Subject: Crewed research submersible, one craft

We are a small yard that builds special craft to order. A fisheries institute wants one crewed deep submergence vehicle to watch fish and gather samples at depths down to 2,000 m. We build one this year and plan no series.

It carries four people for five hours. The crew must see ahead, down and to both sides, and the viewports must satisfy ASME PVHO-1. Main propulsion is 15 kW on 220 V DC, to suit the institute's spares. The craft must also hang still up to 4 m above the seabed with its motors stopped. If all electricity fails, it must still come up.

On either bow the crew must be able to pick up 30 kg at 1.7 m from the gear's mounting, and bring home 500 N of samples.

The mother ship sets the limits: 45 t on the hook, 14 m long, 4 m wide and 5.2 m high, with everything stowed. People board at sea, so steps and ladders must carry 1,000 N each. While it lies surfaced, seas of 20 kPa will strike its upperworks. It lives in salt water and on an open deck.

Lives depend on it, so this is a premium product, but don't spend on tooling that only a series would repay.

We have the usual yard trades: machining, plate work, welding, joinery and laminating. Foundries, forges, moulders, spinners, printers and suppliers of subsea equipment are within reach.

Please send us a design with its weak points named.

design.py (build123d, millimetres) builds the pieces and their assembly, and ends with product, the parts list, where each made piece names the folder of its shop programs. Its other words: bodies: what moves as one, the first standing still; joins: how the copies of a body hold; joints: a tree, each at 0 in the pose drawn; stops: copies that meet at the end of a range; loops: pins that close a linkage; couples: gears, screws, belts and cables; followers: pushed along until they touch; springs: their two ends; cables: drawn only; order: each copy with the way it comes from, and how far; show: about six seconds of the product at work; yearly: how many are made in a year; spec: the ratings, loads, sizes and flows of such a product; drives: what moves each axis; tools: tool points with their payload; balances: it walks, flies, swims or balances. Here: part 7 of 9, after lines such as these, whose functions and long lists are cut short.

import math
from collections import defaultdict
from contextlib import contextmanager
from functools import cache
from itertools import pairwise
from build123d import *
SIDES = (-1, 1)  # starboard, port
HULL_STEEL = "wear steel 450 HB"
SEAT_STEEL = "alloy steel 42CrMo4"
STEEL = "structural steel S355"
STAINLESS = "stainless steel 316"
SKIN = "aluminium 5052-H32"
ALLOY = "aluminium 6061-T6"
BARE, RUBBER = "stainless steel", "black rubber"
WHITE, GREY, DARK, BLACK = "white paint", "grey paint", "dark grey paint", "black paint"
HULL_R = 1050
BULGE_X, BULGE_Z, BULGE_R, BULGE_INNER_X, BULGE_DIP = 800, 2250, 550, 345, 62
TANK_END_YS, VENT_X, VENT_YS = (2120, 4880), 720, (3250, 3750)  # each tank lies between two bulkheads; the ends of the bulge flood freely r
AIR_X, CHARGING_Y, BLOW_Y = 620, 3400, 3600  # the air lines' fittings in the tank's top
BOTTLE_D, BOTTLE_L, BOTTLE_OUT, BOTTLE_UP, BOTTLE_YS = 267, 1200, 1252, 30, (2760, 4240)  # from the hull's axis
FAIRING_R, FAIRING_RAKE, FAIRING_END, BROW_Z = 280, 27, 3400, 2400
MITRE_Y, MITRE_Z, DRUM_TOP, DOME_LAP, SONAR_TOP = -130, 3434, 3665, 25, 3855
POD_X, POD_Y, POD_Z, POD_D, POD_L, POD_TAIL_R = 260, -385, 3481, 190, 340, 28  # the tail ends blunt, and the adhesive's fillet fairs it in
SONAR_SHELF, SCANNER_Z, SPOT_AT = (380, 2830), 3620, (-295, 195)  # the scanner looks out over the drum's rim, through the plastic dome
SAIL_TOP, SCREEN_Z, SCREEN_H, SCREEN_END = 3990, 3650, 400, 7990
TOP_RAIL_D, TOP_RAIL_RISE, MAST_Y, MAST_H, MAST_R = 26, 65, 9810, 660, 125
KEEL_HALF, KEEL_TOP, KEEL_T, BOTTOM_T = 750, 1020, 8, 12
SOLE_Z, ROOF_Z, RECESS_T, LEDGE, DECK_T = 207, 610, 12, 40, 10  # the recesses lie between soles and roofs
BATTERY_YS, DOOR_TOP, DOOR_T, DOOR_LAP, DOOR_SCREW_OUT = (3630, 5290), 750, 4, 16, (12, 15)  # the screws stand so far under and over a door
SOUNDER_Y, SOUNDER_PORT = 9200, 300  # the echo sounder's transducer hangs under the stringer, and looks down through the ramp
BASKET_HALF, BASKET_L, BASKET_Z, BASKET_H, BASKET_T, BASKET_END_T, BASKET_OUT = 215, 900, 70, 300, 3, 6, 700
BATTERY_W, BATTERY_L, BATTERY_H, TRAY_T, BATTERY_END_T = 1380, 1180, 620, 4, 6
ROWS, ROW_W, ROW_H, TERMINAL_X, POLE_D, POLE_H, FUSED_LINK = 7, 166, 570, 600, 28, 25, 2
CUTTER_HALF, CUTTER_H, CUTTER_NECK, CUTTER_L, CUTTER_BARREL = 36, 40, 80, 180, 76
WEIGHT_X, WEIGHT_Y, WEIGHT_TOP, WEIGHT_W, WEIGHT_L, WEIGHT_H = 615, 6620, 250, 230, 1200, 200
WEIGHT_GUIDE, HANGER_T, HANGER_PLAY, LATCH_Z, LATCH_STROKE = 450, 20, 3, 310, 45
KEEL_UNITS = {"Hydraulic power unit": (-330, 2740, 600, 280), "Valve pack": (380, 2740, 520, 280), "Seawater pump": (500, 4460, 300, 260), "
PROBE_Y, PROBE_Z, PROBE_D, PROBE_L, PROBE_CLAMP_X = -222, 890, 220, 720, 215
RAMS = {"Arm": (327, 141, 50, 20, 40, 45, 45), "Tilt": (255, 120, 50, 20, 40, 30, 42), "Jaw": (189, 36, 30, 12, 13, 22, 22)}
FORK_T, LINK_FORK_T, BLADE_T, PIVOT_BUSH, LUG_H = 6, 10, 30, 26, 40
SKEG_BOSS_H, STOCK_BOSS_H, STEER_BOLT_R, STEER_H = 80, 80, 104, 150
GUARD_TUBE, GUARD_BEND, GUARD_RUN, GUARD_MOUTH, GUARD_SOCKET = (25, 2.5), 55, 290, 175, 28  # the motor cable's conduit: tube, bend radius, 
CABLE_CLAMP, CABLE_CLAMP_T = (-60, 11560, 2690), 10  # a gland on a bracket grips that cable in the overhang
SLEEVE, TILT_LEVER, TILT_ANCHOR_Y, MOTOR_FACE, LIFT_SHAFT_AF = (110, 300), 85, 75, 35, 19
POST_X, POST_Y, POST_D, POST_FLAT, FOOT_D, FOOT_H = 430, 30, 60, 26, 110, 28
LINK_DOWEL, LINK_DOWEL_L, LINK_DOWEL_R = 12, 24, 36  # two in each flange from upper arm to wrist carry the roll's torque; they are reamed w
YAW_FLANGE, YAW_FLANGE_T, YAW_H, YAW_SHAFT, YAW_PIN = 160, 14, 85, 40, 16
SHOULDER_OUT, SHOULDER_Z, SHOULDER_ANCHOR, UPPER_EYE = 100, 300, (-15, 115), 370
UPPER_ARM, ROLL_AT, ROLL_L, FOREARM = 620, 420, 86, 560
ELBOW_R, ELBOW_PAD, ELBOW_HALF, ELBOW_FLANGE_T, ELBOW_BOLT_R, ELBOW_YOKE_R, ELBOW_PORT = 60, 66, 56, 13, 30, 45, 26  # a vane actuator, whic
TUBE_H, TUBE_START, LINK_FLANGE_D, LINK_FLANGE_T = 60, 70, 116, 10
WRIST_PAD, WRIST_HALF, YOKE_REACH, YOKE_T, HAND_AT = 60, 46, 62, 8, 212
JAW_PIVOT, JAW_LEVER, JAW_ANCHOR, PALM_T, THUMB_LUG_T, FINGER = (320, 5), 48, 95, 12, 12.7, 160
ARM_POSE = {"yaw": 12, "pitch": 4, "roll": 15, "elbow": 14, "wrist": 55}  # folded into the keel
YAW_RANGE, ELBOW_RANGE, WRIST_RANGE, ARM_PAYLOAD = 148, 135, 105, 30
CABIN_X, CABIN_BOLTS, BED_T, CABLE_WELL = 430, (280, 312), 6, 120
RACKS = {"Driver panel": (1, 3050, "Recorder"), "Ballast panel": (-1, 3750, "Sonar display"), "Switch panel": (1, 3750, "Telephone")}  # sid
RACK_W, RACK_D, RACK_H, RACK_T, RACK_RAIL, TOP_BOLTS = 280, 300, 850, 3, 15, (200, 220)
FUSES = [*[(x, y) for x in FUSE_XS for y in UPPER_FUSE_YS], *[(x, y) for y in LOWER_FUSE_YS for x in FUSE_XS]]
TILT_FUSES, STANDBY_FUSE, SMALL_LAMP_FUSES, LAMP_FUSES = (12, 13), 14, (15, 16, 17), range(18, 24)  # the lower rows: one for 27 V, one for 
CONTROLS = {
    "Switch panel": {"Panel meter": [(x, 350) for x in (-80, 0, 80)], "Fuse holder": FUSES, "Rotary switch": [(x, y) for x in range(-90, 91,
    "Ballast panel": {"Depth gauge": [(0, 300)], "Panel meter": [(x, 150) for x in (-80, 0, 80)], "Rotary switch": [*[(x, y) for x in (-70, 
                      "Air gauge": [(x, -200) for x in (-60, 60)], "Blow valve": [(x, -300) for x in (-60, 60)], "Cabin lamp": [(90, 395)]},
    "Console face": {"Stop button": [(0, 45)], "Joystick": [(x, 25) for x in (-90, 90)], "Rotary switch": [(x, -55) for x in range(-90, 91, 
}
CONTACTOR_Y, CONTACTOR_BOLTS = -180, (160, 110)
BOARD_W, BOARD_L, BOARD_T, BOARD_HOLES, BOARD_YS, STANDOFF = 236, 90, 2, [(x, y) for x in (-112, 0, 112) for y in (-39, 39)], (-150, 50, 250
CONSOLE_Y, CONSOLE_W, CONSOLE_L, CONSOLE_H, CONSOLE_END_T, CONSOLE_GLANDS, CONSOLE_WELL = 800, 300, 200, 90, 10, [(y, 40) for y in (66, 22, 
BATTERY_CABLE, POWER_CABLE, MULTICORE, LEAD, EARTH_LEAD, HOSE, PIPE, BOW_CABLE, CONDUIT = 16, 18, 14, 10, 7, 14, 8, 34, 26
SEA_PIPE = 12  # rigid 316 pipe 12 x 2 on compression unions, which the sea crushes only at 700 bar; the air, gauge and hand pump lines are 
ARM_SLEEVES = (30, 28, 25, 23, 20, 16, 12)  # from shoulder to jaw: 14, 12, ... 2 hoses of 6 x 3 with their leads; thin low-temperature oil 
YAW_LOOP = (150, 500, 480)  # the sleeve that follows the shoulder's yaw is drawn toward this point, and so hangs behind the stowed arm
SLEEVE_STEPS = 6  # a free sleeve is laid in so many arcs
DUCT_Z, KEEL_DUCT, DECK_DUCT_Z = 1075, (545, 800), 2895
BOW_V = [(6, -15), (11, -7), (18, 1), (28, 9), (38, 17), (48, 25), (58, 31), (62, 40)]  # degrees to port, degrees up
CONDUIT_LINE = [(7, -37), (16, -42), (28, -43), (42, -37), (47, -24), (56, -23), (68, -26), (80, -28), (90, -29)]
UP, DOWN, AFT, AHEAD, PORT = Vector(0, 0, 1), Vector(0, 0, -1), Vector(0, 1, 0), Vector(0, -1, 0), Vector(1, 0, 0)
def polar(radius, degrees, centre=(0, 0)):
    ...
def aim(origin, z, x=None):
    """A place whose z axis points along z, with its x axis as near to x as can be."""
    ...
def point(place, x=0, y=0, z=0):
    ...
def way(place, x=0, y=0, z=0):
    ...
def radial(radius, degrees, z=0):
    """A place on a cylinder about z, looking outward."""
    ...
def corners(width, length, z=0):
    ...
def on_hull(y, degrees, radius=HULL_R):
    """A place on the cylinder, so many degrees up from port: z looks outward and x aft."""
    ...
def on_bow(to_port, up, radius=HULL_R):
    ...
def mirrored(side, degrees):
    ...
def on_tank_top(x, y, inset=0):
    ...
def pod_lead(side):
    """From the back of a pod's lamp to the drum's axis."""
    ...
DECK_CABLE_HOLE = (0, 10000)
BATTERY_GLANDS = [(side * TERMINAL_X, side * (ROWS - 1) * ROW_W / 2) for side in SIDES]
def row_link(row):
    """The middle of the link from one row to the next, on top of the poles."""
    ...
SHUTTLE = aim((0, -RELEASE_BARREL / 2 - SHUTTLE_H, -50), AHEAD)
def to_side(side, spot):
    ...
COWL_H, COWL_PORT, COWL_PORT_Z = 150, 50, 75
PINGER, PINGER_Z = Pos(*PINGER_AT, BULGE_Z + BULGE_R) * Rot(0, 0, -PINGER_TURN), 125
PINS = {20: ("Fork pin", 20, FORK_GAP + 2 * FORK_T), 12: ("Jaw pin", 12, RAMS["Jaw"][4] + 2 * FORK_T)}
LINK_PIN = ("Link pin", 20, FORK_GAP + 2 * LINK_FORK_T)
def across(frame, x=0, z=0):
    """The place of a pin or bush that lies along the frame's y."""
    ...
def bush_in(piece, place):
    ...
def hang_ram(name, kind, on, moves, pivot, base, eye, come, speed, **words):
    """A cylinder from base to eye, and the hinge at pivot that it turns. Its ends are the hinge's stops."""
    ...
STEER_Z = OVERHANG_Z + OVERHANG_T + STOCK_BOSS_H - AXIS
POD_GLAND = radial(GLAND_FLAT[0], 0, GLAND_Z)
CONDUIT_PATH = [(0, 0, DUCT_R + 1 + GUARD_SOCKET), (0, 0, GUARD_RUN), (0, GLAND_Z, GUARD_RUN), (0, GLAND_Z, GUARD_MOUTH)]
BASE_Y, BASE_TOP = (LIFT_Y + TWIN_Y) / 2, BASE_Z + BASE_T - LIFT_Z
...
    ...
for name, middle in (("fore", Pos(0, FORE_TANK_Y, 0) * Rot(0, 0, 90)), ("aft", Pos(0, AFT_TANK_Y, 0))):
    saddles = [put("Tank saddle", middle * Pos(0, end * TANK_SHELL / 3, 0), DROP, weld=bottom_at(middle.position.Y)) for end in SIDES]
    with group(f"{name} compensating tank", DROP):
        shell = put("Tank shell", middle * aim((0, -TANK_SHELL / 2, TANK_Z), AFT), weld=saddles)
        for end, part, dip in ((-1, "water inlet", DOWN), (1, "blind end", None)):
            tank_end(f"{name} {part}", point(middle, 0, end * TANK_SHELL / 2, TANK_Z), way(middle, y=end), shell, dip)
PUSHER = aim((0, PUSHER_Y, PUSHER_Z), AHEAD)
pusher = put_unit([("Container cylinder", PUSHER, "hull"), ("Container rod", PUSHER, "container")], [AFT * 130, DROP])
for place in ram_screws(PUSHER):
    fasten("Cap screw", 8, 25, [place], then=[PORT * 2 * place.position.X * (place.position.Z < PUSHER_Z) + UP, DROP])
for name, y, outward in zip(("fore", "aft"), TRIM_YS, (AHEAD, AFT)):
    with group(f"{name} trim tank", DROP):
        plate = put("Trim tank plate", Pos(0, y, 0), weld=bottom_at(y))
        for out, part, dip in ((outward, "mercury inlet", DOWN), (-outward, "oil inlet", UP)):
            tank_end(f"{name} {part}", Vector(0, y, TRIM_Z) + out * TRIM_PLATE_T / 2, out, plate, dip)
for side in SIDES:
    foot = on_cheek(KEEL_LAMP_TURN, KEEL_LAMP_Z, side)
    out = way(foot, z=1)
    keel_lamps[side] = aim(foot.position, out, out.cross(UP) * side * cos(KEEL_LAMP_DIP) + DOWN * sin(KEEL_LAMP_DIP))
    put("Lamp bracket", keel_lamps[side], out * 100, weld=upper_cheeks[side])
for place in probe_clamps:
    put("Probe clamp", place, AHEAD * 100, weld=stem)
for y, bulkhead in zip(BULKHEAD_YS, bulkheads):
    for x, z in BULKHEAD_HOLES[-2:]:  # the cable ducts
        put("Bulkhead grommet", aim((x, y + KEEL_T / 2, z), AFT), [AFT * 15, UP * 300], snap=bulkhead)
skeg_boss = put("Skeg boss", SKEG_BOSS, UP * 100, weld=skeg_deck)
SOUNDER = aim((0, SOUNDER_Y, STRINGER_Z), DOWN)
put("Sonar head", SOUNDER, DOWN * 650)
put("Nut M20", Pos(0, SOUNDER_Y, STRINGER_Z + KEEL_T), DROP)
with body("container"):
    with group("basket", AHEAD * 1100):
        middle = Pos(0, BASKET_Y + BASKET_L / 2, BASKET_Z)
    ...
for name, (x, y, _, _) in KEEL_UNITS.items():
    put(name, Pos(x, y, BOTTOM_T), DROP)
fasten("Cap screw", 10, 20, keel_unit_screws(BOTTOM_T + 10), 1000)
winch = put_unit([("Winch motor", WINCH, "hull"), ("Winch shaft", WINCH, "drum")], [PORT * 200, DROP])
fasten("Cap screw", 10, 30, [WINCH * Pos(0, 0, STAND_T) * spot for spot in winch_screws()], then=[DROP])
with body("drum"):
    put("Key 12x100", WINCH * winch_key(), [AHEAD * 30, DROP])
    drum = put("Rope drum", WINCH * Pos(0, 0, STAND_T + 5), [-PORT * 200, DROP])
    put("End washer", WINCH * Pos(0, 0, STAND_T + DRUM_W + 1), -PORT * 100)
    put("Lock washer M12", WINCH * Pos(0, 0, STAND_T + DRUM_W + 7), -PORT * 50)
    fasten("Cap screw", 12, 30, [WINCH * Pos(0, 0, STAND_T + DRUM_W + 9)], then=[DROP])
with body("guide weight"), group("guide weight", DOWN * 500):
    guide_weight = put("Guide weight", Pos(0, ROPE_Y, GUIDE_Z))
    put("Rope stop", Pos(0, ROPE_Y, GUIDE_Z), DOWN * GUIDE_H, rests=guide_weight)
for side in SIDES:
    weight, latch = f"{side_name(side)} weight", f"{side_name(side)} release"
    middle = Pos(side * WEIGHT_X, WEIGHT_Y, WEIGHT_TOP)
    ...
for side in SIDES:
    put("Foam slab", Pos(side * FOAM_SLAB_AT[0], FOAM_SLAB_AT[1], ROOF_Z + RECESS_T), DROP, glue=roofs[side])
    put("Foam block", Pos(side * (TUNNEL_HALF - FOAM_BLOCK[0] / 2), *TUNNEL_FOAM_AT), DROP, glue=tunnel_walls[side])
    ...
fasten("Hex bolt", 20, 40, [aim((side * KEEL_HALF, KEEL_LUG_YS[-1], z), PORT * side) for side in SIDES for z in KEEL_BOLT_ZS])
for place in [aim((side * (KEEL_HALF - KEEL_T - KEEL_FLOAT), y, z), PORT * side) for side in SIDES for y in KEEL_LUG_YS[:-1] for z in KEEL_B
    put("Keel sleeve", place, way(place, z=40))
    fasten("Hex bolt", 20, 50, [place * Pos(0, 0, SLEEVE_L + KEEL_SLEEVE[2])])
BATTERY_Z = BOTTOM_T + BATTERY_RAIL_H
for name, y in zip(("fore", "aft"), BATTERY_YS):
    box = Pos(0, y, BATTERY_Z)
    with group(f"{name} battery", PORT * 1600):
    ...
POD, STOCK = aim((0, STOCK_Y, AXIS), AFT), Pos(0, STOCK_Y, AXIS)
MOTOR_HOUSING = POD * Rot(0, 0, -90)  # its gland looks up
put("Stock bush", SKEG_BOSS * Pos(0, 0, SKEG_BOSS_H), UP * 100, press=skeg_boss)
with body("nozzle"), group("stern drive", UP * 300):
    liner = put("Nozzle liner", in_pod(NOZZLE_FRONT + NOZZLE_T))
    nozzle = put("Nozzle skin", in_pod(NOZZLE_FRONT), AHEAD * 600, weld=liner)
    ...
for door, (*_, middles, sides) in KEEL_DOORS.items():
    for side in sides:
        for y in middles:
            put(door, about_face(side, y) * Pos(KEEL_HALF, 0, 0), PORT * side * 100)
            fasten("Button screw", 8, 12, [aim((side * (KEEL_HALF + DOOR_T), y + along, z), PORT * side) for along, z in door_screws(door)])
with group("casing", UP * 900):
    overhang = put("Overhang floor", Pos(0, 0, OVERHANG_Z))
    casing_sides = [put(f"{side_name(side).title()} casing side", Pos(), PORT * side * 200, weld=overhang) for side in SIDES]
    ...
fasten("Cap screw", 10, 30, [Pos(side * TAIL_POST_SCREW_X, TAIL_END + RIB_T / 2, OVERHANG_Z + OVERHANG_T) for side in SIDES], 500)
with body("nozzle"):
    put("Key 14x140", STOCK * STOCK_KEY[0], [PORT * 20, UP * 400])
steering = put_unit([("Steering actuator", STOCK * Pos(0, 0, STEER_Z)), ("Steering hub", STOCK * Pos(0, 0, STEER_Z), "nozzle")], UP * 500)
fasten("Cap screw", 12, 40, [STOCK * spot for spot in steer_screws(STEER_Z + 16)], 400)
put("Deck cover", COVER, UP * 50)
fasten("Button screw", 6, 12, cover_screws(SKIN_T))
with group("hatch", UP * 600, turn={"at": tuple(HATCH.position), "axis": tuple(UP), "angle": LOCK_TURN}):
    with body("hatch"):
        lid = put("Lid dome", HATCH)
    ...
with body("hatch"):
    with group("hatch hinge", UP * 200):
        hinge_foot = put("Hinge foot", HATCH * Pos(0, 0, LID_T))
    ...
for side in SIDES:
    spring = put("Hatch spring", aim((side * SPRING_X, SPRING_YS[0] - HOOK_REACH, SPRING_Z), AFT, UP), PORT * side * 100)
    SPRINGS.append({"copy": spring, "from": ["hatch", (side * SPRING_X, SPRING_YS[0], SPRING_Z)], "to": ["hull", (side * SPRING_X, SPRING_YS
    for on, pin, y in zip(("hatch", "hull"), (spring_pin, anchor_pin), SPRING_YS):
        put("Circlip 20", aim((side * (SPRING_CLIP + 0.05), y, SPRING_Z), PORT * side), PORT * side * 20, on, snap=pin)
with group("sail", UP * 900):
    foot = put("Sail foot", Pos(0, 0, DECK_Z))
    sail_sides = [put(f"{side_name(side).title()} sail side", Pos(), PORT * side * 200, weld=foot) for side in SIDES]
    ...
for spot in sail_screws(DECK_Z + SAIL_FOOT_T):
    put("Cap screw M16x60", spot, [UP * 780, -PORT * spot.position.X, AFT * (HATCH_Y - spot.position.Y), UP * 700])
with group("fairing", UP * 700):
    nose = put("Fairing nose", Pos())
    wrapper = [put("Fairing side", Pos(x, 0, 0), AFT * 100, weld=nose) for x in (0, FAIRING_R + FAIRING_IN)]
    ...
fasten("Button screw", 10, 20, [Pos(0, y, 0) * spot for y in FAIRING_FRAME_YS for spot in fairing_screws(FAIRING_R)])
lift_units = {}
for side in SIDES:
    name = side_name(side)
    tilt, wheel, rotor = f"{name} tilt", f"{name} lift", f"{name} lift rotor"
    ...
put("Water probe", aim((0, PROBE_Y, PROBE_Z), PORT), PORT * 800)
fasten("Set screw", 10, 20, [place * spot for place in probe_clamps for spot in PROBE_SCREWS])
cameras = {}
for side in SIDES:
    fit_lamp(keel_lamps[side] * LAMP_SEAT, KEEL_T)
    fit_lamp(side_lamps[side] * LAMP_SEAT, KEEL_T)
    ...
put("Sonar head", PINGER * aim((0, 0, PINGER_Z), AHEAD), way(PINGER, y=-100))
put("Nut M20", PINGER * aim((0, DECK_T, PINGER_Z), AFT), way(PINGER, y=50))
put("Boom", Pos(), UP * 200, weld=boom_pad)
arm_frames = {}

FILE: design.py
for side in SIDES:
    shoulder, upper, elbow, fore, wrist, hand, thumb = (f"{side_name(side)} {link}" for link in ("shoulder", "upper arm", "elbow", "forearm", "wrist", "hand", "thumb"))
    post = Pos(side * POST_X, POST_Y, 0)
    at_shoulder = post * Rot(0, 0, 90 - side * ARM_POSE["yaw"])
    at_pitch = at_shoulder * Pos(SHOULDER_OUT, 0, SHOULDER_Z)
    at_upper = at_pitch * Rot(0, -ARM_POSE["pitch"], 0)
    at_elbow = at_upper * Rot(side * ARM_POSE["roll"], 0, 0) * Pos(UPPER_ARM, 0, 0)
    at_fore = at_elbow * Rot(0, -ARM_POSE["elbow"], 0)
    at_wrist = at_fore * Pos(FOREARM, 0, 0)
    at_hand = at_wrist * Rot(0, 0, -side * ARM_POSE["wrist"])
    at_jaw = at_hand * Pos(HAND_AT + JAW_PIVOT[0], 0, JAW_PIVOT[1])
    arm_frames[side] = at_pitch, at_upper, at_elbow, at_fore, at_hand
    clear = {"after": {f"{side_name(side)} yaw": 75}}  # the pilot swings the arm clear of its recess first; no interlock makes him
    with group(f"{side_name(side)} arm", PORT * side * 700):
        with body(shoulder):
            arm_post = put("Arm post", at_shoulder)
            shoulder_blade = put("Shoulder blade", at_pitch, way(at_pitch, x=50), weld=arm_post)
            for spot in ((0, 0), SHOULDER_ANCHOR):
                bush_in(shoulder_blade, across(at_pitch, *spot))
            yaw = put_unit([("Yaw actuator", post * Pos(0, 0, ROOF_Z), "hull"), ("Yaw rotor", at_shoulder * Pos(0, 0, ROOF_Z))], UP * 100)
            put("Dowel 16x60", at_shoulder * aim((0, -POST_D / 2, POST_PIN_Z), AFT), way(at_shoulder, y=-80), press=[arm_post, yaw[1]])
        put("Arm foot", post * Pos(0, 0, SOLE_Z), DOWN * 60)
        with body(upper):
            with group(upper, way(at_upper, x=100)):
                upper_flange, upper_eye = weld_upper_arm(at_upper)
            pin_through(*LINK_PIN, across(at_pitch))
            roll = put_unit([("Roll actuator", end_on(at_upper, ROLL_AT)), ("Roll rotor", end_on(at_elbow, ROLL_AT - UPPER_ARM), elbow)], way(at_upper, x=50))
            fasten("Cap screw", 8, 20, [end_on(at_upper, ROLL_AT - LINK_FLANGE_T, -1) * spot for spot in link_screws()])
            dowel_flange(end_on(at_upper, ROLL_AT - LINK_FLANGE_T, -1), [[upper_flange, roll[0]]] * 2)
        hang_ram(f"{side_name(side)} pitch", "Arm", shoulder, upper, across(at_pitch), across(at_pitch, *SHOULDER_ANCHOR), upper_eye, [way(at_upper, z=55), way(at_upper, y=150)], 15, **clear)
        with body(elbow):
            with group(f"{elbow} yoke", way(at_elbow, x=50)):
                elbow_cheeks = [put("Elbow cheek", across(at_elbow))]
                elbow_cheeks.append(put("Elbow cheek", across(at_elbow) * Rot(180, 0, 0), way(across(at_elbow), z=-30), weld=elbow_cheeks[0]))
            fasten("Cap screw", 8, 20, [across(at_elbow) * spot for spot in elbow_screws(-ELBOW_REACH)], 150)
            dowel_flange(across(at_elbow) * elbow_face(LINK_DOWEL_L - ROLL_FLANGE_T - YOKE_T - ELBOW_REACH), [[elbow_cheek, roll[1]] for elbow_cheek in elbow_cheeks])
        with body(fore), group(fore, way(at_elbow, x=150)):
            forearm = put("Forearm tube", at_fore)
            elbow_flange, wrist_flange = (put("Link flange", end_on(at_fore, x), way(at_fore, x=come), weld=forearm) for x, come in ((ELBOW_PAD, -30), (FOREARM - WRIST_PAD - LINK_FLANGE_T, 30)))
            bend = put_unit([("Elbow actuator", across(at_fore)), ("Elbow rotor", across(at_elbow), elbow)], way(at_fore, x=-50))
            fasten("Cap screw", 8, 20, [across(at_fore) * spot for spot in elbow_screws(ELBOW_PAD + LINK_FLANGE_T)])
            dowel_flange(end_on(at_fore, ELBOW_PAD + LINK_FLANGE_T), [[elbow_flange, bend[0]]] * 2)
        with body(elbow):
            fasten("Button screw", 8, 20, [across(at_elbow) * spot for spot in elbow_holes(ELBOW_HALF + YOKE_T)])
            for elbow_cheek, spot in zip(elbow_cheeks, elbow_dowels(ELBOW_HALF - YOKE_T)):
                put("Dowel 6x16", across(at_elbow) * spot, way(across(at_elbow) * spot, z=30), press=[elbow_cheek, bend[1]])
        with body(fore):
            swing = put_unit([("Wrist actuator", at_wrist), ("Wrist rotor", at_hand, wrist)], way(at_fore, x=50))
            fasten("Cap screw", 8, 20, [at_wrist * spot * Pos(0, 0, LINK_FLANGE_T) for spot in pad_screws()])
            dowel_flange(end_on(at_wrist, -WRIST_PAD - LINK_FLANGE_T, -1), [[wrist_flange, swing[0]]] * 2)
        with body(wrist):
            with group(wrist, way(at_hand, x=120)):
                yoke = put("Wrist yoke", at_hand)
                twist = put_unit([("Hand motor", end_on(at_hand, YOKE_REACH + YOKE_T)), ("Hand rotor", end_on(at_hand, YOKE_REACH + YOKE_T), hand)], way(at_hand, x=50))
                fasten("Cap screw", 6, 16, [end_on(at_hand, YOKE_REACH, -1) * spot for spot in small_screws()], 100)
            fasten("Button screw", 6, 16, [at_hand * spot for spot in yoke_screws(WRIST_HALF + YOKE_T)])
            for spot in yoke_dowels(WRIST_HALF - YOKE_T):
                put("Dowel 6x16", at_hand * spot, way(at_hand * spot, z=30), press=[yoke, swing[1]])
        with body(hand):
            with group(hand, way(at_hand, x=50)):
                hand_flange = put("Hand flange", end_on(at_hand, HAND_AT))
                palm = put("Palm", at_jaw, way(at_hand, x=50), weld=hand_flange)
            fasten("Cap screw", 6, 16, [end_on(at_hand, HAND_AT + YOKE_T) * spot for spot in small_screws()])
        with body(thumb):
            with group(thumb, way(at_jaw, z=100)):
                thumb_lug = put("Thumb lug", at_jaw)
                for end in SIDES:
                    put("Thumb tine", at_jaw * Pos(0, end * (THUMB_LUG_T + FORK_T) / 2, 0), way(at_jaw, y=end * 30), weld=thumb_lug)
            pin_through(*PINS[12], across(at_jaw))
        hang_ram(f"{side_name(side)} jaw", "Jaw", hand, thumb, across(at_jaw), across(at_jaw, JAW_ANCHOR - JAW_PIVOT[0], JAW_LEVER), across(at_jaw, 0, JAW_LEVER), way(at_jaw, z=100), 30)
    for size, length, spots, room in ((8, 20, foot_screws(SOLE_Z + 10), 2), (10, 25, [spot * Rot(180, 0, 0) for spot in yaw_screws(ROOF_Z - YAW_FLANGE_T)], 15)):
        for spot in spots:
            fasten("Cap screw", size, length, [post * spot], room, [AFT * math.copysign(25, spot.position.Y), PORT * side * 700])
    for name, on, moves, place, axis, travel, unit, torque, speed in (
        ("yaw", "hull", shoulder, post * Pos(0, 0, ROOF_Z - YAW_H / 2), DOWN * side, (0, YAW_RANGE), yaw, 700, 15),
        ("roll", upper, elbow, at_upper * Pos(ROLL_AT + ROLL_L / 2, 0, 0), way(at_upper, x=side), (-90 - ARM_POSE["roll"], 90 - ARM_POSE["roll"]), roll, 600, 20),
        ("elbow", elbow, fore, at_elbow, way(at_elbow, y=1), (ARM_POSE["elbow"] - ELBOW_RANGE, ARM_POSE["elbow"] + ELBOW_RANGE), bend, 800, 15),
        ("wrist", fore, wrist, at_wrist, way(at_wrist, z=-side), (-WRIST_RANGE - ARM_POSE["wrist"], WRIST_RANGE - ARM_POSE["wrist"]), swing, 320, 20),
        ("hand", wrist, hand, at_hand * Pos(HAND_AT - 50, 0, 0), way(at_hand, x=side), (-180, 180), twist, 80, 40),
    ):
        joint(f"{side_name(side)} {name}", "hinge", on, moves, place.position, axis, travel, **(clear if name in ("roll", "elbow", "wrist") else {}))
        drive(f"{side_name(side)} {name}", unit, torque, torque, speed, brake=True)
    TOOLS.append({"on": palm, "at": tuple(point(at_jaw, 100)), "payload_kg": ARM_PAYLOAD})

# The electrics.
# 220 V rail: the two batteries in series, 800 Ah, 200 A at most, each with its own fuse, through power penetrators 1 and 2 to the contactor behind the switch panel.
#   Both poles float, and the contactor's monitor watches them; the controllers' cases and the switch panel are earthed at a stud in the power plate.
#   Main motor 68 A, 102 A peak: main controller, power penetrator 3, round the tail cone, down the hollow stock and through its conduit; its tachometer's pair lies in the same cable.
#   Lift motors 2 x 15 A, 22 A peak: lift controller, deck penetrators; tachometer pairs in the same cables.
#   Hydraulic power unit 20 A and seawater pump 15 A: pump starter, power penetrators 4 and 5; the console starts the one, a switch of the ballast panel the other.
#   Charging, 80 A, and 297 V at its end: capped socket in the air plate, to the contactor's fused charging terminals on the batteries' side.
#   Six 1 kW lamps, in three pairs of 9 A: from the contactor, for each pair a fuse in either pole and a rotary switch of the switch panel, bow penetrators and power penetrator 6. The upper two are looped on from their flash units.
# 27 V rail: converter 60 A, with the cabin battery floating on its charging output. Its load output dies with the 220 V rail.
#   The tilt pumps, 10 A each: from the load output, for each a fuse of the switch panel and a rotary switch of the ballast panel, deck penetrators.
#   The standby pump, 9 A: from the cabin battery, by a fuse of its own and a rotary switch of the ballast panel, power penetrator 8.
#   48 solenoids of 0.5 A (two on each of the 24 valves of the pack, 20 of them in use): three valve driver boards, commanded by the console.
#   Vents and blow valves, 0.5 A each: rotary switches of the ballast panel, deck penetrators. With the flood valves they take 6 A through that panel's main switch.
#   Each cylinder and vane actuator has a twin hose from the valve pack with its potentiometer's lead in the same sleeve; pilot checks are their brakes.
#   The potentiometers and the winch's counter come back by signal penetrator 1. The tilt cylinders are fed by the pumps in the fore housings.
#   Flood and selector valves of the fore and aft compensating tanks, 1 A each: two switches of the ballast panel, signal penetrators 6 and 8; the flow meter's count comes back to its meters.
#   The two lamps beside the sonar head, 5.6 A each: a fuse and a rotary switch of the switch panel for each, deck penetrator 5.
#   The echo sounder's transducer in the keel's run: sonar display, release penetrator 1.
#   Sonar, telephone, recorder, probe, cameras, pinger, cabin and small lamps, beacon, gyrocompass, scrubber fan and alarms: fuses of the switch panel. The telephone's transducer is in the air plate.
# Without any current: the hand pump drops either weight or cuts the guide rope, each by a line of its own through the release plate,
#   and the ballast panel's hand valves blow either main tank through the air plate; its gauges show what each pair of bottles holds.
# The console's stop button lies in the contactor's coil circuit: it cuts the whole 220 V rail and the tilt pumps, and leaves the cabin battery to blow the tanks and drop the weights.
# Plugs, hose fittings and the cores that fan out to the boards' terminals are left off
POWER_UNITS = ("Main controller", "Lift controller", "Pump starter", "Converter")


def terminal(k):
    """The contactor's terminals, in its lower recess."""
    return rack_lead("Switch panel", k, tip(CONTACTOR * aim((21 * k - 89, -70, -70), (0, -1, 0)), out=30))


def behind(panel, piece, number, k):
    return rack_lead(panel, k, tip(rack_faces[panel] * Pos(*CONTROLS[panel][piece][number]) * Rot(180, 0, 0), 55, 130))


def board_lead(number, x, k):
    return rack_lead("Driver panel", k, tip(boards[number] * Pos(x, -17, BOARD_T), out=60 + 25 * number))


def top_lead(panel, k):
    return down_from(point(in_cabin(*RACKS[panel][:2]), *polar(40, 40 * k), 2 * BED_T + RACK_H))


def console_lead(side, k):
    """From the tail of a control, out through the k-th gland of that side."""
    name, number = (("Rotary switch", 0), ("Rotary switch", 1), ("Joystick", 0), ("Stop button", 0))[k]
    x, y = CONTROLS["Console face"][name][number]
    tail = point(CONSOLE, -side * x, -y, CONSOLE_GLANDS[k][1] + LEAD / 2)
    inside, out = (point(CONSOLE, side * across, *CONSOLE_GLANDS[k]) for across in (min(45 - x, CONSOLE_W / 2 - 20), CONSOLE_W / 2 + 70 + 14 * k))
    return down_from(tail + (inside - tail).normalized() * 10, inside, out, Vector(out.X, CONSOLE_WELL[1] - 80, out.Z), Vector(side * 20, CONSOLE_WELL[1] + 12 * k - 20, out.Z))


CABIN_CABLES = [
    *[(BATTERY_CABLE, inner_end("power", k), terminal(1 + k)) for k in (0, 1)],
    *[(POWER_CABLE, terminal(3 + k), unit_lead(name, 0)) for k, name in enumerate(POWER_UNITS)],
    (POWER_CABLE, unit_lead("Main controller", 2), inner_end("power", 2)),
    *[(MULTICORE, unit_lead("Pump starter", k), inner_end("power", 1 + k)) for k in (2, 3)],
    *[(MULTICORE, unit_lead("Lift controller", 2 + n), inner_end("deck", k)) for n, k in enumerate((2, 6))],
    *[(MULTICORE, behind("Switch panel", "Rotary switch", k, k), inner_end(*end)) for k, end in enumerate((("bow", 0), ("bow", 1), ("power", 5), ("power", 6), ("deck", 4)))],
    (MULTICORE, unit_lead("Converter", 2), unit_lead("Cabin battery", 0)),
    (MULTICORE, unit_lead("Cabin battery", 2), behind("Switch panel", "Fuse holder", 0, 8)),
    *[(LEAD, behind("Switch panel", "Fuse holder", 1 + k, 7), end) for k, end in enumerate((unit_lead("Gyrocompass", 0), unit_lead("Scrubber", 0), top_lead("Ballast panel", 0), top_lead("Driver panel", 0), *[board_lead(n, -100, 1) for n in range(3)]))],
    *[(MULTICORE, board_lead(n, 60, 2 + n), inner_end("signal", 1 + n)) for n in range(3)],
    *[(LEAD, behind("Ballast panel", "Rotary switch", n, 1 + n), inner_end("deck", k)) for n, k in enumerate((1, 7, 3, 5))],
    *[(LEAD, console_lead(1, n), board_lead(n, 0, 5 + n)) for n in range(3)],
    *[(LEAD, console_lead(-1, k), end) for k, end in enumerate((inner_end("signal", 0), unit_lead("Lift controller", 1), unit_lead("Main controller", 3), terminal(7)))],
    (LEAD, top_lead("Ballast panel", 6), inner_end("deck", 0)),
    (LEAD, top_lead("Driver panel", 8), inner_end("signal", 4)),
    (LEAD, top_lead("Switch panel", 0), inner_end("air", 0)),
    (PIPE, behind("Ballast panel", "Depth gauge", 0, 5), inner_end("signal", DEPTH_PORT)),
    (LEAD, behind("Switch panel", "Fuse holder", 9, 6), unit_lead("Scrubber", 0, 1)),
    (MULTICORE, behind("Switch panel", "Fuse holder", 10, 6), behind("Ballast panel", "Rotary switch", 5, 8)),
    (LEAD, behind("Ballast panel", "Rotary switch", 4, 7), inner_end("power", 7)),
    (LEAD, console_lead(1, 3), unit_lead("Pump starter", 1)),
    (LEAD, behind("Ballast panel", "Rotary switch", 6, 0.5), unit_lead("Pump starter", 1.5)),
    *[(LEAD, behind("Ballast panel", "Rotary switch", 7 + n, 1.5 + n), inner_end("signal", k)) for n, k in enumerate((5, 7))],
    *[(PIPE, behind("Ballast panel", piece, n, 3.5 + n + 2 * (piece == "Blow valve")), inner_end("air", k)) for piece, ks in (("Air gauge", (2, 6)), ("Blow valve", (3, 5))) for n, k in enumerate(ks)],
    *[(PIPE, unit_lead("Hand pump", n), inner_end("release", k)) for n, k in enumerate((2, 4, 6))],
    (POWER_CABLE, terminal(8), inner_end("air", 4)),
    (EARTH_LEAD, behind("Switch panel", "Fuse holder", 11, 5.5), behind("Ballast panel", "Cabin lamp", 0, 7.5)),
    *[(EARTH_LEAD, start, down_from(point(earth_stud, z=8), point(earth_stud, z=60))) for start in (*[unit_lead(name, 4) for name in POWER_UNITS], terminal(0.5))],
    (MULTICORE, unit_lead("Converter", 3), behind("Switch panel", "Fuse holder", TILT_FUSES[0], 1.5)),
    (MULTICORE, unit_lead("Cabin battery", 3), behind("Switch panel", "Fuse holder", STANDBY_FUSE, 6.5)),
    *[(LEAD, behind("Switch panel", "Fuse holder", fuse, 2.5 + n), behind("Ballast panel", "Rotary switch", switch, 8.25 + n / 4)) for n, (fuse, switch) in enumerate(zip((*TILT_FUSES, STANDBY_FUSE), (0, 1, 4)))],
    (LEAD, top_lead("Ballast panel", 3), inner_end("release", 0)),
    (LEAD, behind("Switch panel", "Rotary switch", 5, 4.5), inner_end("deck", 4)),
]
for number, (diameter, start, end) in enumerate(CABIN_CABLES):
    under_floor(diameter, 20 * (number % 21) - 200, start, end)
cable(LEAD, tip(rack_faces["Switch panel"] * Pos(*CONTROLS["Switch panel"]["Fuse holder"][8]) * Rot(180, 0, 0), 55, 110), tip(in_cabin(*RACKS["Switch panel"][:2]) * aim((12, 30, 2 * BED_T + RACK_H), DOWN)))


def panel_back(panel, piece, number, out=60, off=0):
    return tip(rack_faces[panel] * Pos(*CONTROLS[panel][piece][number]) * Rot(180, 0, 0) * Pos(off, 0, 0), 55, out)


cable(EARTH_LEAD, panel_back("Switch panel", "Fuse holder", 11, off=5), panel_back("Switch panel", "Cabin lamp", 0))
for pair in (TILT_FUSES, *pairwise((STANDBY_FUSE, *SMALL_LAMP_FUSES))):  # fuses that share a feed are looped together
    cable(EARTH_LEAD, *[panel_back("Switch panel", "Fuse holder", fuse, 40, 5 * end) for fuse, end in zip(pair, SIDES)])
for fuse in LAMP_FUSES:  # from the terminals in the contactor's upper recess
    x = FUSES[fuse][0]
    cable(EARTH_LEAD, tip(CONTACTOR * aim((x - math.copysign(35, x), 60, -100), DOWN), out=60), panel_back("Switch panel", "Fuse holder", fuse, 108))
for fuse, switch in zip((*LAMP_FUSES, *SMALL_LAMP_FUSES), (0, 1, 2, 0, 1, 2, 3, 4, 5)):
    cable(EARTH_LEAD, panel_back("Switch panel", "Fuse holder", fuse, off=-6), panel_back("Switch panel", "Rotary switch", switch, off=6))
for n in range(2):  # each bank's air comes to its gauge, and from there to its hand valve
    pipe(PIPE, panel_back("Ballast panel", "Air gauge", n, off=6), panel_back("Ballast panel", "Blow valve", n, off=6))


# In the keel
def outer_end(plate, k, out=80):
    return tip(penetrators[plate][k], 40, out)


def nipple(column, row, height):
    x, y = KEEL_UNITS["Valve pack"][:2]
    return tip(Pos(x + 55 * (column - 3.5), y + 60 * (row - 1), BOTTOM_T + 320), out=height - BOTTOM_T - 320)


def socket(spot, heading, out=70, on="hull"):
    return tip(aim(spot, heading), 0, out, on)


def duct(side, y, offset=0):
    return side * (KEEL_DUCT[0] + offset), y, KEEL_DUCT[1]


POLE_Z = BATTERY_Z + TRAY_T + ROW_H + POLE_H
poles = [tip(Pos(x, y + row, POLE_Z), 0, 810 - POLE_Z) for row in BATTERY_YS for x, y in BATTERY_GLANDS]
for middle in BATTERY_YS:
    for link in [Pos(0, middle, BATTERY_Z - POLE_H / 2) * row_link(row) for row in range(ROWS - 1) if row != FUSED_LINK]:  # the rows are linked in series
        cable(BATTERY_CABLE, *[tip(link * aim(AFT * end * (ROW_W - POLE_D) / 2, AHEAD * end), out=20) for end in SIDES])
cable(BATTERY_CABLE, poles[0], (-680, 3250, 810), (-680, 4180, 810), (-680, 4330, 650), (-600, 4520, 650), outer_end("power", 0, 130))
cable(BATTERY_CABLE, poles[1], (600, 4310, 810), (600, 4310, 590), (-600, 4310, 590), (-660, 4600, 590), (-620, 4620, 810), poles[2])
cable(BATTERY_CABLE, poles[3], (680, 5670, 810), (680, 4620, 810), (680, 4620, 540), (660, 4290, 540), (-400, 4290, 540), outer_end("power", 1, 200))
cable(MULTICORE, outer_end("power", 3), (-520, 4290, 700), duct(-1, 4270, 15), duct(-1, 3060, 15), duct(-1, 2800, 15), socket((-500, 2740, 302), UP, 300))
cable(MULTICORE, outer_end("power", 4, 140), (-480, 4275, 480), (300, 4275, 480), socket((400, 4460, 420), -PORT, 90))
for k, y in ((0, 2820), (1, 2780), (2, 2720), (3, 2660)):
    cable(MULTICORE, outer_end("signal", k), (30, y, 450), socket((140, y, 220), -PORT, 110))
PROBE_LEADS = [(side * 100, PROBE_Y, PROBE_Z - PROBE_D / 2 + 8) for side in SIDES]
cable(LEAD, outer_end("signal", 4, 60), (330, 2400, 640), duct(1, 2200), duct(1, 1700), (400, 1400, 775), (300, 1000, 775), (100, 500, 790), (100, 100, 718), socket(PROBE_LEADS[1], DOWN))
cable(MULTICORE, outer_end("power", 5, 50), (-560, 4265, 778), duct(-1, 4100, -10), duct(-1, 1700, -10), (-400, 1400, 775), (-300, 1000, 775), (-100, 500, 790), (-100, 100, 718), socket(PROBE_LEADS[0], DOWN))
cable(HOSE, socket((-160, 2740, 442), UP, 100), nipple(0, 1, 542))
cable(HOSE, nipple(0, 2, 560), socket((-160, 2790, 442), UP, 118))  # the return to the unit's tank
cable(LEAD, outer_end("power", 7, 60), (-510, 4400, 560), socket((-510, 4460, 242), UP, 200))
cable(HOSE, socket((-430, 4460, 112), UP, 300), (-430, 4280, 480), (540, 4280, 480), (545, 4275, 770), (545, 2900, 770), nipple(4, 2, 700))
cable(HOSE, socket((-210, 2720, 442), UP, 120), (-545, 2840, 766), (-545, 4275, 766), (-470, 4330, 420), socket((-415, 4495, 112), UP, 220))  # the standby pump draws from the power unit's tank
cable(HOSE, nipple(0, 0, 600), (60, 2450, 600), (60, 2028, 600), (20, 2028, 130), socket(point(PUSHER, z=-BASKET_OUT - 70), AFT, 300))
cable(HOSE, nipple(1, 0, 580), (0, 2450, 580), (0, 2090, 580), tip(TANK_MOUTHS["fore oil inlet"], out=100))
cable(HOSE, nipple(7, 2, 800), duct(1, 2900, 25), duct(1, 4000, 25), duct(1, 4500, 10), socket(point(WINCH, z=-200), PORT, 240))
for side in SIDES:
    cable(HOSE, nipple(6, 1 + (side > 0), 800), duct(1, 2900, side * 8), duct(1, 6060, side * 8), (480, 6200, 640), (side * WEIGHT_X, 6280, 640 if side < 0 else 560), socket(point(LATCHES[side], z=-LATCH_STROKE - 70), AHEAD, 130))
cable(HOSE, nipple(5, 2, 780), (530, 2900, 780), (530, 6100, 780), (330, 6600, 600), (330, 7100, 540), (330, 7400, 540), tip(TANK_MOUTHS["aft oil inlet"], out=100))
cable(HOSE, tip(TANK_MOUTHS["fore mercury inlet"], out=120), (-170, 1310, 735), (-400, 1450, 770), (-575, 1750, 765), (-575, 8000, 765), (-250, 8200, 600), tip(TANK_MOUTHS["aft mercury inlet"], out=130))
# The compensating tanks hold air near 1 bar, so the seawater pump's lines to them are pipe
pipe(SEA_PIPE, socket((500, 4460, 492), UP, 100), (560, 4330, 780), (560, 2700, 780), (715, 2500, 650), tip(TANK_MOUTHS["fore water inlet"], out=62))
pipe(SEA_PIPE, socket((540, 4500, 492), UP, 100), (575, 4610, 778), (575, 5935, 778), (330, 5935, 600), (0, 5930, 520), tip(TANK_MOUTHS["aft water inlet"], out=60))

for n, k in enumerate((5, 7)):  # the seawater pump's valves and flow meter
    cable(LEAD, outer_end("signal", k, 50), (330, 2850, 640 + 12 * n), (525, 2880, 800 + 12 * n), (525, 4290, 800 + 12 * n), socket((485 + 30 * n, 4361, 400), AHEAD, 70))
for side, k in zip(SIDES, (6, 2)):  # the hand pump's own lines
    pipe(PIPE, outer_end("release", k, 60), (side * 400, 6560, 630), tip(LATCHES[side] * SHUTTLE, out=150))
pipe(PIPE, outer_end("release", 4, 60), (-330, 6300, 640), (-535, 6080, 780), (-535, 4610, 780), (-300, 4560, 520), socket(point(CUTTER, -CUTTER_L, 0, CUTTER_H / 2), -PORT, 90))

# To the stern
cable(LEAD, outer_end("release", 0, 60), (420, 6900, 630), duct(1, 7200, -12), duct(1, 8420, -12), (0, SOUNDER_Y - 200, 712), tip(SOUNDER * Rot(180, 0, 0), 32, 80))
cable(HOSE, nipple(7, 1, 815), (565, 2900, 815), (565, 8420, 815), *round_tail(1, 16), socket(point(STOCK, 0, -90, STEER_Z + 90), AHEAD, 200))
stock_top, (_, *conduit_corners, _) = point(STOCK, z=STEER_Z + STEER_H), [point(STOCK, *spot) for spot in CONDUIT_PATH]
to_pod = [Vector(CABLE_CLAMP) + AHEAD * 110, Vector(CABLE_CLAMP) + AFT * 80, stock_top + UP * 75, stock_top, *[["nozzle", spot] for spot in conduit_corners]]
cable(POWER_CABLE, outer_end("power", 2, 110), (-520, 4580, 657), (-540, 4610, 800), duct(-1, 8420), *round_tail(-1, 18), *to_pod, tip(MOTOR_HOUSING * POD_GLAND, 30, 15, "nozzle"), bend=GUARD_BEND)
to_sail = [(*DECK_CABLE_HOLE, 2750), (*DECK_CABLE_HOLE, 3100)]
cable(LEAD, outer_end("power", 6, 50), (-570, 4600, 800), duct(-1, 8420, 25), *[spot + AFT * 14 + DOWN * 8 for spot in round_tail(-1, 24)], *to_sail, socket((0, MAST_Y, SAIL_TOP - 32), DOWN, 200))

# On deck
for side, (motor_k, pump_k, vent_k) in ((-1, (2, 1, 3)), (1, (6, 7, 5))):
    unit, twin = lift_units[side]
    aft_glands, fore_glands = (sorted((housing * spot for spot in HOUSING_GLANDS), key=lambda gland: gland.position.Y) for housing in (unit, twin))
    lane = [(side * 75, 6300, DECK_DUCT_Z + 30), (side * 75, 5600, DECK_DUCT_Z + 30)]
    cable(MULTICORE, outer_end("deck", motor_k, 65), *lane, *[spot for _, spot in tip(aft_glands[2], -60, 170)[::-1]], tip(unit * ALONG_OUTRIGGER * Pos(0, 0, MOTOR_FACE - 165) * aim((0, -75, 0), (0, -1, 0))))
    cable(LEAD, outer_end("deck", pump_k, 65), *[Vector(spot) + Vector(-side * 18, 0, 0) for spot in lane], (side * 57, 4660, DECK_DUCT_Z + 30), tip(fore_glands[0], -75, 190))
    oil, tilt_oil = ([tip(fore_glands[fore], -75, 75 + out), *[spot for _, spot in tip(aft_glands[aft], -inward, out + inward)[::-1]]] for fore, aft, inward, out in ((1, 1, 55, 75), (2, 0, 110, 95)))
    cable(LEAD, *oil, tip(unit * ALONG_OUTRIGGER * Pos(0, 0, MOTOR_FACE - 150) * aim((0, -75, 0), (0, -1, 0))))  # keeps the motor's oil at the sea's pressure
    cable(LEAD, *tilt_oil, point(unit, -60, 160, BASE_TOP + 110), tip(unit * aim((LEVER_X, TILT_ANCHOR_Y + 27, BASE_TOP + 110), AFT), out=60, on=f"{side_name(side)} tilt cylinder"))
    vents = [Pos(side * VENT_X, y, BULGE_Z + BULGE_R) for y in VENT_YS]
    cable(LEAD, outer_end("deck", vent_k, 50), (side * 40, 6300, DECK_DUCT_Z), (side * 40, 4300, DECK_DUCT_Z), (side * 400, 4100, 2845), tip(vents[1] * aim((0, 24, 45), AFT)))
    cable(LEAD, tip(vents[1] * aim((0, -24, 45), AHEAD)), tip(vents[0] * aim((0, 24, 45), AFT)))
    for vent, air_bottle in zip(vents, sorted(PLACES["Air bottle"][side + 1 : side + 3], key=lambda place: place.position.Y)):
        cable(LEAD, tip(vent * Rot(180, 0, 0), 10, 100), tip(air_bottle, BOTTLE_L / 2))
    necks = [point(place, z=BOTTLE_L / 2 - 25) for place in PLACES["Air bottle"][side + 1 : side + 3]]
    pipe(PIPE, *[socket(neck + DOWN * 25, DOWN, 50) for neck in necks])
    charging, blow = (on_tank_top(side * AIR_X, y) for y in (CHARGING_Y, BLOW_Y))
    pipe(PIPE, socket(necks[0] + UP * 25, UP, 100), tip(charging * Rot(180, 0, 0), 10, 50))
    for x, k, end in ((100, 4 + 2 * side, [(side * 330, 3540, 2850), tip(charging * aim((-side * 18, 0, 28), -PORT * side))]), (110, 4 + side, [(side * 330, 3600, 2880), tip(blow, -10, 90)])):
        lane = [(side * across, y, DECK_DUCT_Z - 10) for across, y in ((x + 70, 6950), (x + 70, 6480), (x, 6320), (x, 3690))]
        pipe(PIPE, outer_end("air", k, 45), *lane, *end)
for x, k in ((-35, 0), (35, 4)):
    to_fairing = [*outer_end("deck", k, 90), (x * 0.6, 6300, DECK_DUCT_Z + 60), (x, 3800, DECK_DUCT_Z), (x, 1100, DECK_DUCT_Z)]
    if k:
        for side in SIDES:
            cable(LEAD, to_fairing[:2], *to_fairing[2:], (side * 180, 540, DECK_DUCT_Z), (side * 180, 500, 3250), (side * 150, 100, POD_Z - 60), tip(pod_lead(side), out=150))
    else:
        cable(LEAD, to_fairing[:2], *to_fairing[2:], socket((0, SONAR_SHELF[0] + 120, SONAR_SHELF[1] + 110), AFT))
cable(LEAD, socket((0, SONAR_SHELF[0], SONAR_SHELF[1] + 205), UP), socket((0, MITRE_Y, SCANNER_Z - 32), DOWN, 150))

# On the bow
for side, (keel_stud, side_stud, _), flash in zip(SIDES, (LAMP_STUDS[:3], LAMP_STUDS[3:]), PLACES["Flash unit"]):
    plug = point(penetrators["bow"][side < 0], z=27)
    cable(BOW_CABLE, socket(plug + Vector(side * 5, -5, 11), (side * 5, -5, 11), 40), *[on_bow(side * a, b, HULL_R + 32).position for a, b in BOW_V], tip(flash * radial(72, 180, 120)), bend=700)
    up_the_rib = [on_hull(y, mirrored(side, a), HULL_R + out).position for y, a, out in ((1500, -29, 20), (1710, -28, 20), (1710, -17, 45), (1680, -8, 150))]
    cable(LEAD, socket((side * PROBE_L / 2, PROBE_Y, PROBE_Z), PORT * side, 90), (side * 480, -80, 960), (side * 620, 230, 1035), (side * 700, 560, 1000), tip(keel_stud, 9), bend=120)
    cable(CONDUIT, socket(plug + Vector(side * 5, 5, -11), (side * 5, 5, -11), 40), *[on_bow(side * a, b, HULL_R + 24).position for a, b in CONDUIT_LINE], *up_the_rib, tip(side_stud, 9, 105), finish=WHITE, bend=500)
    cable(LEAD, tip(flash * radial(72, 180, 60), out=80), point(flash, -152, 0, COWL_PORT_Z - COWL_H), tip(flash * Pos(0, 0, -COWL_H), 20, COWL_PORT_Z - 20))
    cable(MULTICORE, tip(flash, 220, 60), tip(cameras[side], 260, 90), finish=WHITE, bend=70)
cable(MULTICORE, tip(PLACES["Flash unit"][0] * Pos(40, 0, 0), 220), (-600, 1100, 2960), (-400, 1800, 2900), tip(PINGER * aim((120, -120, PINGER_Z), PORT), out=90), bend=200)
cable(POWER_CABLE, socket(point(cameras[-1], z=130) + Vector(0, -59, 54), (0, -59, 54), 80), (-470, 200, 2560), socket((SPOT_AT[0] - 32, SPOT_AT[1] - 10, BROW_Z - KEEL_T - 66), -PORT, 90), bend=200)

# Along the arms: the sleeve drops a pair of hoses at each drive, and the hand motor's rotary union feeds the jaw.
# Each free length is slack enough to bend on 3.5 diameters or more through its joints' whole range
for side in SIDES:
    name, n = side_name(side), int(side > 0)
    at_pitch, at_upper, at_elbow, at_fore, at_hand = arm_frames[side]
    yaw_case, pitch_ram, roll_case, jaw_ram = (PLACES[piece][n] for piece in ("Yaw actuator", "Arm cylinder", "Roll actuator", "Jaw cylinder"))
    on_ram, on_upper, on_elbow, on_fore = (f"{name} {link}" for link in ("pitch cylinder", "upper arm", "elbow", "forearm"))
    inboard, barrel_r, roll_r = Vector(0, side, 0), RAMS["Arm"][2] / 2, LINK_FLANGE_D / 2 - 4
    to_yaw, to_pitch, to_roll, to_elbow, to_wrist, to_hand, to_jaw = ARM_SLEEVES
    cable(to_yaw, nipple(3 + side, 0, 600), (side * 330, 2420, 600), (side * 330, 2200, 570), (side * 330, 2050, 540), (side * 330, 1900, 540), (side * 300, 1500, 570), (side * 300, 330, 570), tip(yaw_case * radial(57, 90 + side * 20, -40), out=110))
    free_sleeve(to_pitch, fitting(yaw_case * radial(57, 90 - side * 25, -40) * Rot(side * 15, 0, 0), 360, "hull"), to_side(side, Vector(YAW_LOOP)), fitting(pitch_ram * radial(barrel_r, side * 45, 70), 260, on_ram), carried=2)
    free_sleeve(to_roll, fitting(pitch_ram * radial(barrel_r, side * 90, 180), 280, on_ram, 30), fitting(roll_case * radial(roll_r, side * 30 - 90, 25), 190, on_upper, -45))
    free_sleeve(to_elbow, fitting(roll_case * radial(roll_r, side * 90 - 90, 25), 250, on_upper, -30), fitting(at_elbow * aim(inboard * ELBOW_HALF, inboard), 300, on_elbow))
    free_sleeve(to_wrist, fitting(at_elbow * aim(-inboard * ELBOW_HALF, -inboard), 190, on_elbow), fitting(at_fore * aim(-inboard * 48 + PORT * (FOREARM - 50), -inboard), 170, on_fore, -45), carried=SLEEVE_STEPS)
    free_sleeve(to_hand, fitting(at_fore * aim((FOREARM - 50, 0, 10 - WRIST_HALF), DOWN), 150, on_fore), fitting(at_hand * aim((YOKE_REACH + 70, 0, -33), DOWN), 150, f"{name} wrist", 15))
    free_sleeve(to_jaw, fitting(at_hand * aim((HAND_AT - 5, 0, 36), UP), 80, f"{name} hand", 30), fitting(jaw_ram * radial(RAMS["Jaw"][2] / 2, 180, 70), 70, f"{name} jaw cylinder", -45))


def made(folder, material, finish, **words):
    return {"folder": folder, "material": material, "finish": finish, **words}


def bought(name, material, finish, kilograms, **words):
    return {"bought": name, "material": material, "finish": finish, "grams": 1000 * kilograms, **words}


def standard(name, material=STAINLESS, finish=BARE):
    return {"bought": name, "material": material, "finish": finish}


PIECES = {
    "Fore strake": made("fore_strake", HULL_STEEL, WHITE),
    "Frame web": made("frame_web", HULL_STEEL, WHITE),
    "Hatch frame web": made("hatch_frame_web", HULL_STEEL, WHITE),
    "Stern frame web": made("stern_frame_web", HULL_STEEL, WHITE),
    "Frame flange": made("frame_flange", HULL_STEEL, WHITE),
    "Mid strake": made("mid_strake", HULL_STEEL, WHITE),
    "Aft strake": made("aft_strake", HULL_STEEL, WHITE),
    "Hatch strake": made("hatch_strake", HULL_STEEL, WHITE),
    "Floor bearer": made("floor_bearer", STEEL, GREY),
    "Floor cleat": made("floor_cleat", STEEL, GREY),
    "Floor knee": made("floor_knee", STEEL, GREY),
    "Fore floor": made("fore_floor", SKIN, GREY),
    "Button screw M8x20": standard("ISO7380 M8x20"),
    "Mid floor": made("mid_floor", SKIN, GREY),
    "Aft floor": made("aft_floor", SKIN, GREY),
    "Manhole cover": made("manhole_cover", SKIN, GREY),
    "Bow head": made("bow_head", SEAT_STEEL, WHITE),
    "Stern head": made("stern_head", SEAT_STEEL, WHITE),
    "Viewport seat": made("viewport_seat", SEAT_STEEL, WHITE, inside=BLACK),
    "Side seat": made("side_seat", HULL_STEEL, WHITE, inside=BLACK),
    "Penetrator plate": made("penetrator_plate", HULL_STEEL, GREY),
    "Bow gland": made("bow_gland", HULL_STEEL, BLACK),
    "Keel lug": made("keel_lug", STEEL, WHITE),
    "Keel shim": made("keel_shim", STAINLESS, BARE),
    "Lifting lug": made("lifting_lug", STEEL, WHITE),
    "Bay rib": made("bay_rib", STEEL, WHITE),
    "Trunk foot": made("trunk_foot", HULL_STEEL, WHITE),
    "Trunk": made("trunk", HULL_STEEL, WHITE),
    "Coaming": made("coaming", HULL_STEEL, WHITE),
    "Lock lug": made("lock_lug", STEEL, GREY),
    "Hinge lug": made("hinge_lug", STEEL, WHITE),
    "Ladder stile": made("ladder_stile", STEEL, GREY),
    "Ladder rung": made("ladder_rung", STEEL, GREY),
    "Trunk step": made("trunk_step", STEEL, GREY),
    "Bulge rib": made("bulge_rib", STEEL, WHITE),
    "Tank bulkhead": made("tank_bulkhead", STEEL, WHITE),
    "Tank rail": made("tank_rail", STEEL, WHITE),
    "Bottle saddle": made("bottle_saddle", STEEL, WHITE),
    "Stern hoop": made("stern_hoop", STEEL, WHITE),
    "Deck lug": made("deck_lug", STEEL, WHITE),
    "Fairing frame": made("fairing_frame", STEEL, WHITE),
    "Housing bearer": made("housing_bearer", STEEL, WHITE),
    "Foot pad": made("foot_pad", STEEL, WHITE),
    "Bow rail": made("bow_rail", STEEL, WHITE),
    "Upper bow strut": made("upper_bow_strut", STEEL, WHITE),
    "Lower bow strut": made("lower_bow_strut", STEEL, WHITE),
    "Lamp bracket": made("lamp_bracket", STEEL, WHITE),
    "Cluster plate": made("cluster_plate", STEEL, DARK),
    "Window": made("window", "acrylic", "clear"),
    "Window gasket": made("window_gasket", "rubber NBR", RUBBER),
    "Window ring": made("window_ring", STAINLESS, BLACK),
    "Cap screw M8x25": standard("ISO4762 M8x25"),
    "Penetrator": bought("potted hull penetrator M24 with O-ring face seal, 250 bar", STAINLESS, RUBBER, 0.5, threads=[thread(True, 24, (0, 0, 0), (0, 0, -28))]),
    "Pipe penetrator": bought("hull penetrator M24 for 8 mm tube, with O-ring face seal and stop valve, 420 bar", STAINLESS, BARE, 0.5, threads=[thread(True, 24, (0, 0, 0), (0, 0, -28))]),
    "Charging socket": bought("two-pole hull receptacle M24, 600 V DC 80 A, with pressure cap, 250 bar", STAINLESS, BARE, 1, threads=[thread(True, 24, (0, 0, 0), (0, 0, -28))]),
    "Telephone transducer": bought("through-hull transducer of an underwater telephone, 8 kHz, M24, 250 bar", STAINLESS, RUBBER, 1.2, threads=[thread(True, 24, (0, 0, 0), (0, 0, -28))]),
    "Well liner": bought("rubber edge liner for a 120 mm hole in 10 mm plate", "rubber NBR", RUBBER, 0.013),
    "Console tray": made("console_tray", SKIN, GREY),
    "Console end": made("console_end", SKIN, GREY),
    "Cable gland": bought("deep-sea cable gland M25 x 1.5", STAINLESS, BARE, 0.15, threads=[thread(True, 25, (0, 0, 0), (0, 0, -10))]),
    "Console face": made("console_face", SKIN, BLACK),
    "Stop button": bought("latching emergency stop button 22 mm with two break contacts, 27 V", "PA6", "red plastic", 0.06, threads=CONTROL_THREAD),
    "Joystick": bought("three-axis joystick 22 mm with pulse-width outputs, 27 V", "PA6", "black plastic", 0.2, threads=CONTROL_THREAD),
    "Rotary switch": bought("rotary cam switch 22 mm, 250 V DC 10 A", "PA6", "black plastic", 0.09, threads=CONTROL_THREAD),
    "Panel nut": bought("panel nut M22 x 1.5", "brass C360", "nickel", 0.008, threads=tapped_holes(22, 6, [Pos(0, 0, 6)])),
    "Cap screw M4x12": standard("ISO4762 M4x12"),
    "Couch": bought("foam mattress 1150 x 400 x 70 in a vinyl cover", "foam", "#2c3c5c plastic", 3),
    "Rack foot": made("rack_foot", SKIN, GREY),
    "Rack side": made("rack_side", SKIN, GREY),
    "Rack rail": made("rack_rail", ALLOY, GREY),
    "Rack top": made("rack_top", SKIN, GREY),
    "Driver panel": made("driver_panel", SKIN, WHITE),
    "Standoff": bought("STANDOFF M3x8", "steel", "zinc steel", 0.0004),
    "Valve driver board": made("valve_driver_board", "FR4", "green plastic"),
    "Cap screw M3x6": standard("ISO4762 M3x6"),
    "Cap screw M5x16": standard("ISO4762 M5x16"),
    "Recorder": bought("chart recorder for 11 seawater quantities, 27 V", ALLOY, DARK, 14),
    "Cap screw M6x12": standard("ISO4762 M6x12"),
    "Cap screw M6x16": standard("ISO4762 M6x16"),
    "Ballast panel": made("ballast_panel", SKIN, WHITE),
    "Depth gauge": bought("Bourdon depth gauge 160 mm, 0 to 2500 m, back entry", STAINLESS, BARE, 1.4, threads=CONTROL_THREAD),
    "Air gauge": bought("air pressure gauge 80 mm, 0 to 600 bar, back entry with tee", STAINLESS, BARE, 0.4, threads=CONTROL_THREAD),
    "Blow valve": bought("panel stop valve DN6 with handwheel, 420 bar", STAINLESS, "#c0281e plastic", 0.45, threads=CONTROL_THREAD),
    "Cabin lamp": bought("cabin lamp 27 V 15 W with switch, for a 22 mm panel hole", "PC", "white plastic", 0.1, threads=CONTROL_THREAD),
    "Panel meter": bought("round panel meter 72 mm, 22 mm mounting", "PC", "white plastic", 0.2, threads=CONTROL_THREAD),
    "Sonar display": bought("sonar and echo sounder display, 27 V", ALLOY, DARK, 16),
    "Switch panel": made("switch_panel", SKIN, WHITE),
    "Fuse holder": bought("panel fuse holder 22 mm with a 10 x 38 fuse, 250 V DC", "PA6", "black plastic", 0.05, threads=CONTROL_THREAD),
    "Contactor": bought("two-pole DC contactor 220 V 200 A, coil 27 V, with main and charging fuses, shunt and insulation monitor", "PA6", "grey plastic", 7, threads=tapped_holes(5, 16, corners(*CONTACTOR_BOLTS))),
    "Telephone": bought("underwater acoustic telephone, 27 V", ALLOY, DARK, 8),
    "Crew seat": bought("low upholstered crew seat on an aluminium base", "foam", "#2c3c5c plastic", 7),
    "Main controller": bought("reversing motor controller 220 V DC, 80 A, 120 A peak", ALLOY, GREY, 55),
    "Converter": bought("converter 220 V to 27 V, 60 A, with a load output and a diode-isolated charging output", ALLOY, GREY, 38),
    "Lift controller": bought("twin reversing motor controller 220 V DC, 2 x 16 A, 25 A peak", ALLOY, GREY, 34),
    "Pump starter": bought("twin pump starter 220 V DC, 2 x 25 A, with overload relays", ALLOY, GREY, 24),
    "Gyrocompass": bought("gyrocompass with log and clinometer, 27 V", ALLOY, DARK, 42),
    "Cabin battery": bought("sealed silver-zinc battery 27 V 300 Ah, with fuse", "PP", "black plastic", 85),
    "Hand pump": bought("hydraulic hand pump 420 bar, 2 cm3 a stroke, with 5 L tank, relief valve, gauge and three stop valves", ALLOY, "#c0281e paint", 16),
    "Scrubber": bought("carbon dioxide scrubber with fan 27 V 40 W, and oxygen, carbon dioxide, pressure and leak alarms", STAINLESS, BARE, 48),
    "Oxygen bottles": bought("pack of four oxygen bottles 10 L, 200 bar, with regulator and two masks", SEAT_STEEL, "#4a78a8 paint", 70),
    "Extinguisher": bought("fire extinguisher 5 kg in its stand", STEEL, "#c0281e paint", 11),
    "Tail cone": made("tail_cone", SKIN, WHITE),
    "Tail post": made("tail_post", SKIN, WHITE),
    "Fore casing frame": made("fore_casing_frame", SKIN, WHITE),
    "Mid casing frame": made("mid_casing_frame", SKIN, WHITE),
    "Aft casing frame": made("aft_casing_frame", SKIN, WHITE),
    "Tail foam": bought("syntactic foam for 2500 m, 450 kg/m3, cast to shape", "foam", "#d8c070 plastic", 765),
    "Button screw M10x25": standard("ISO7380 M10x25"),
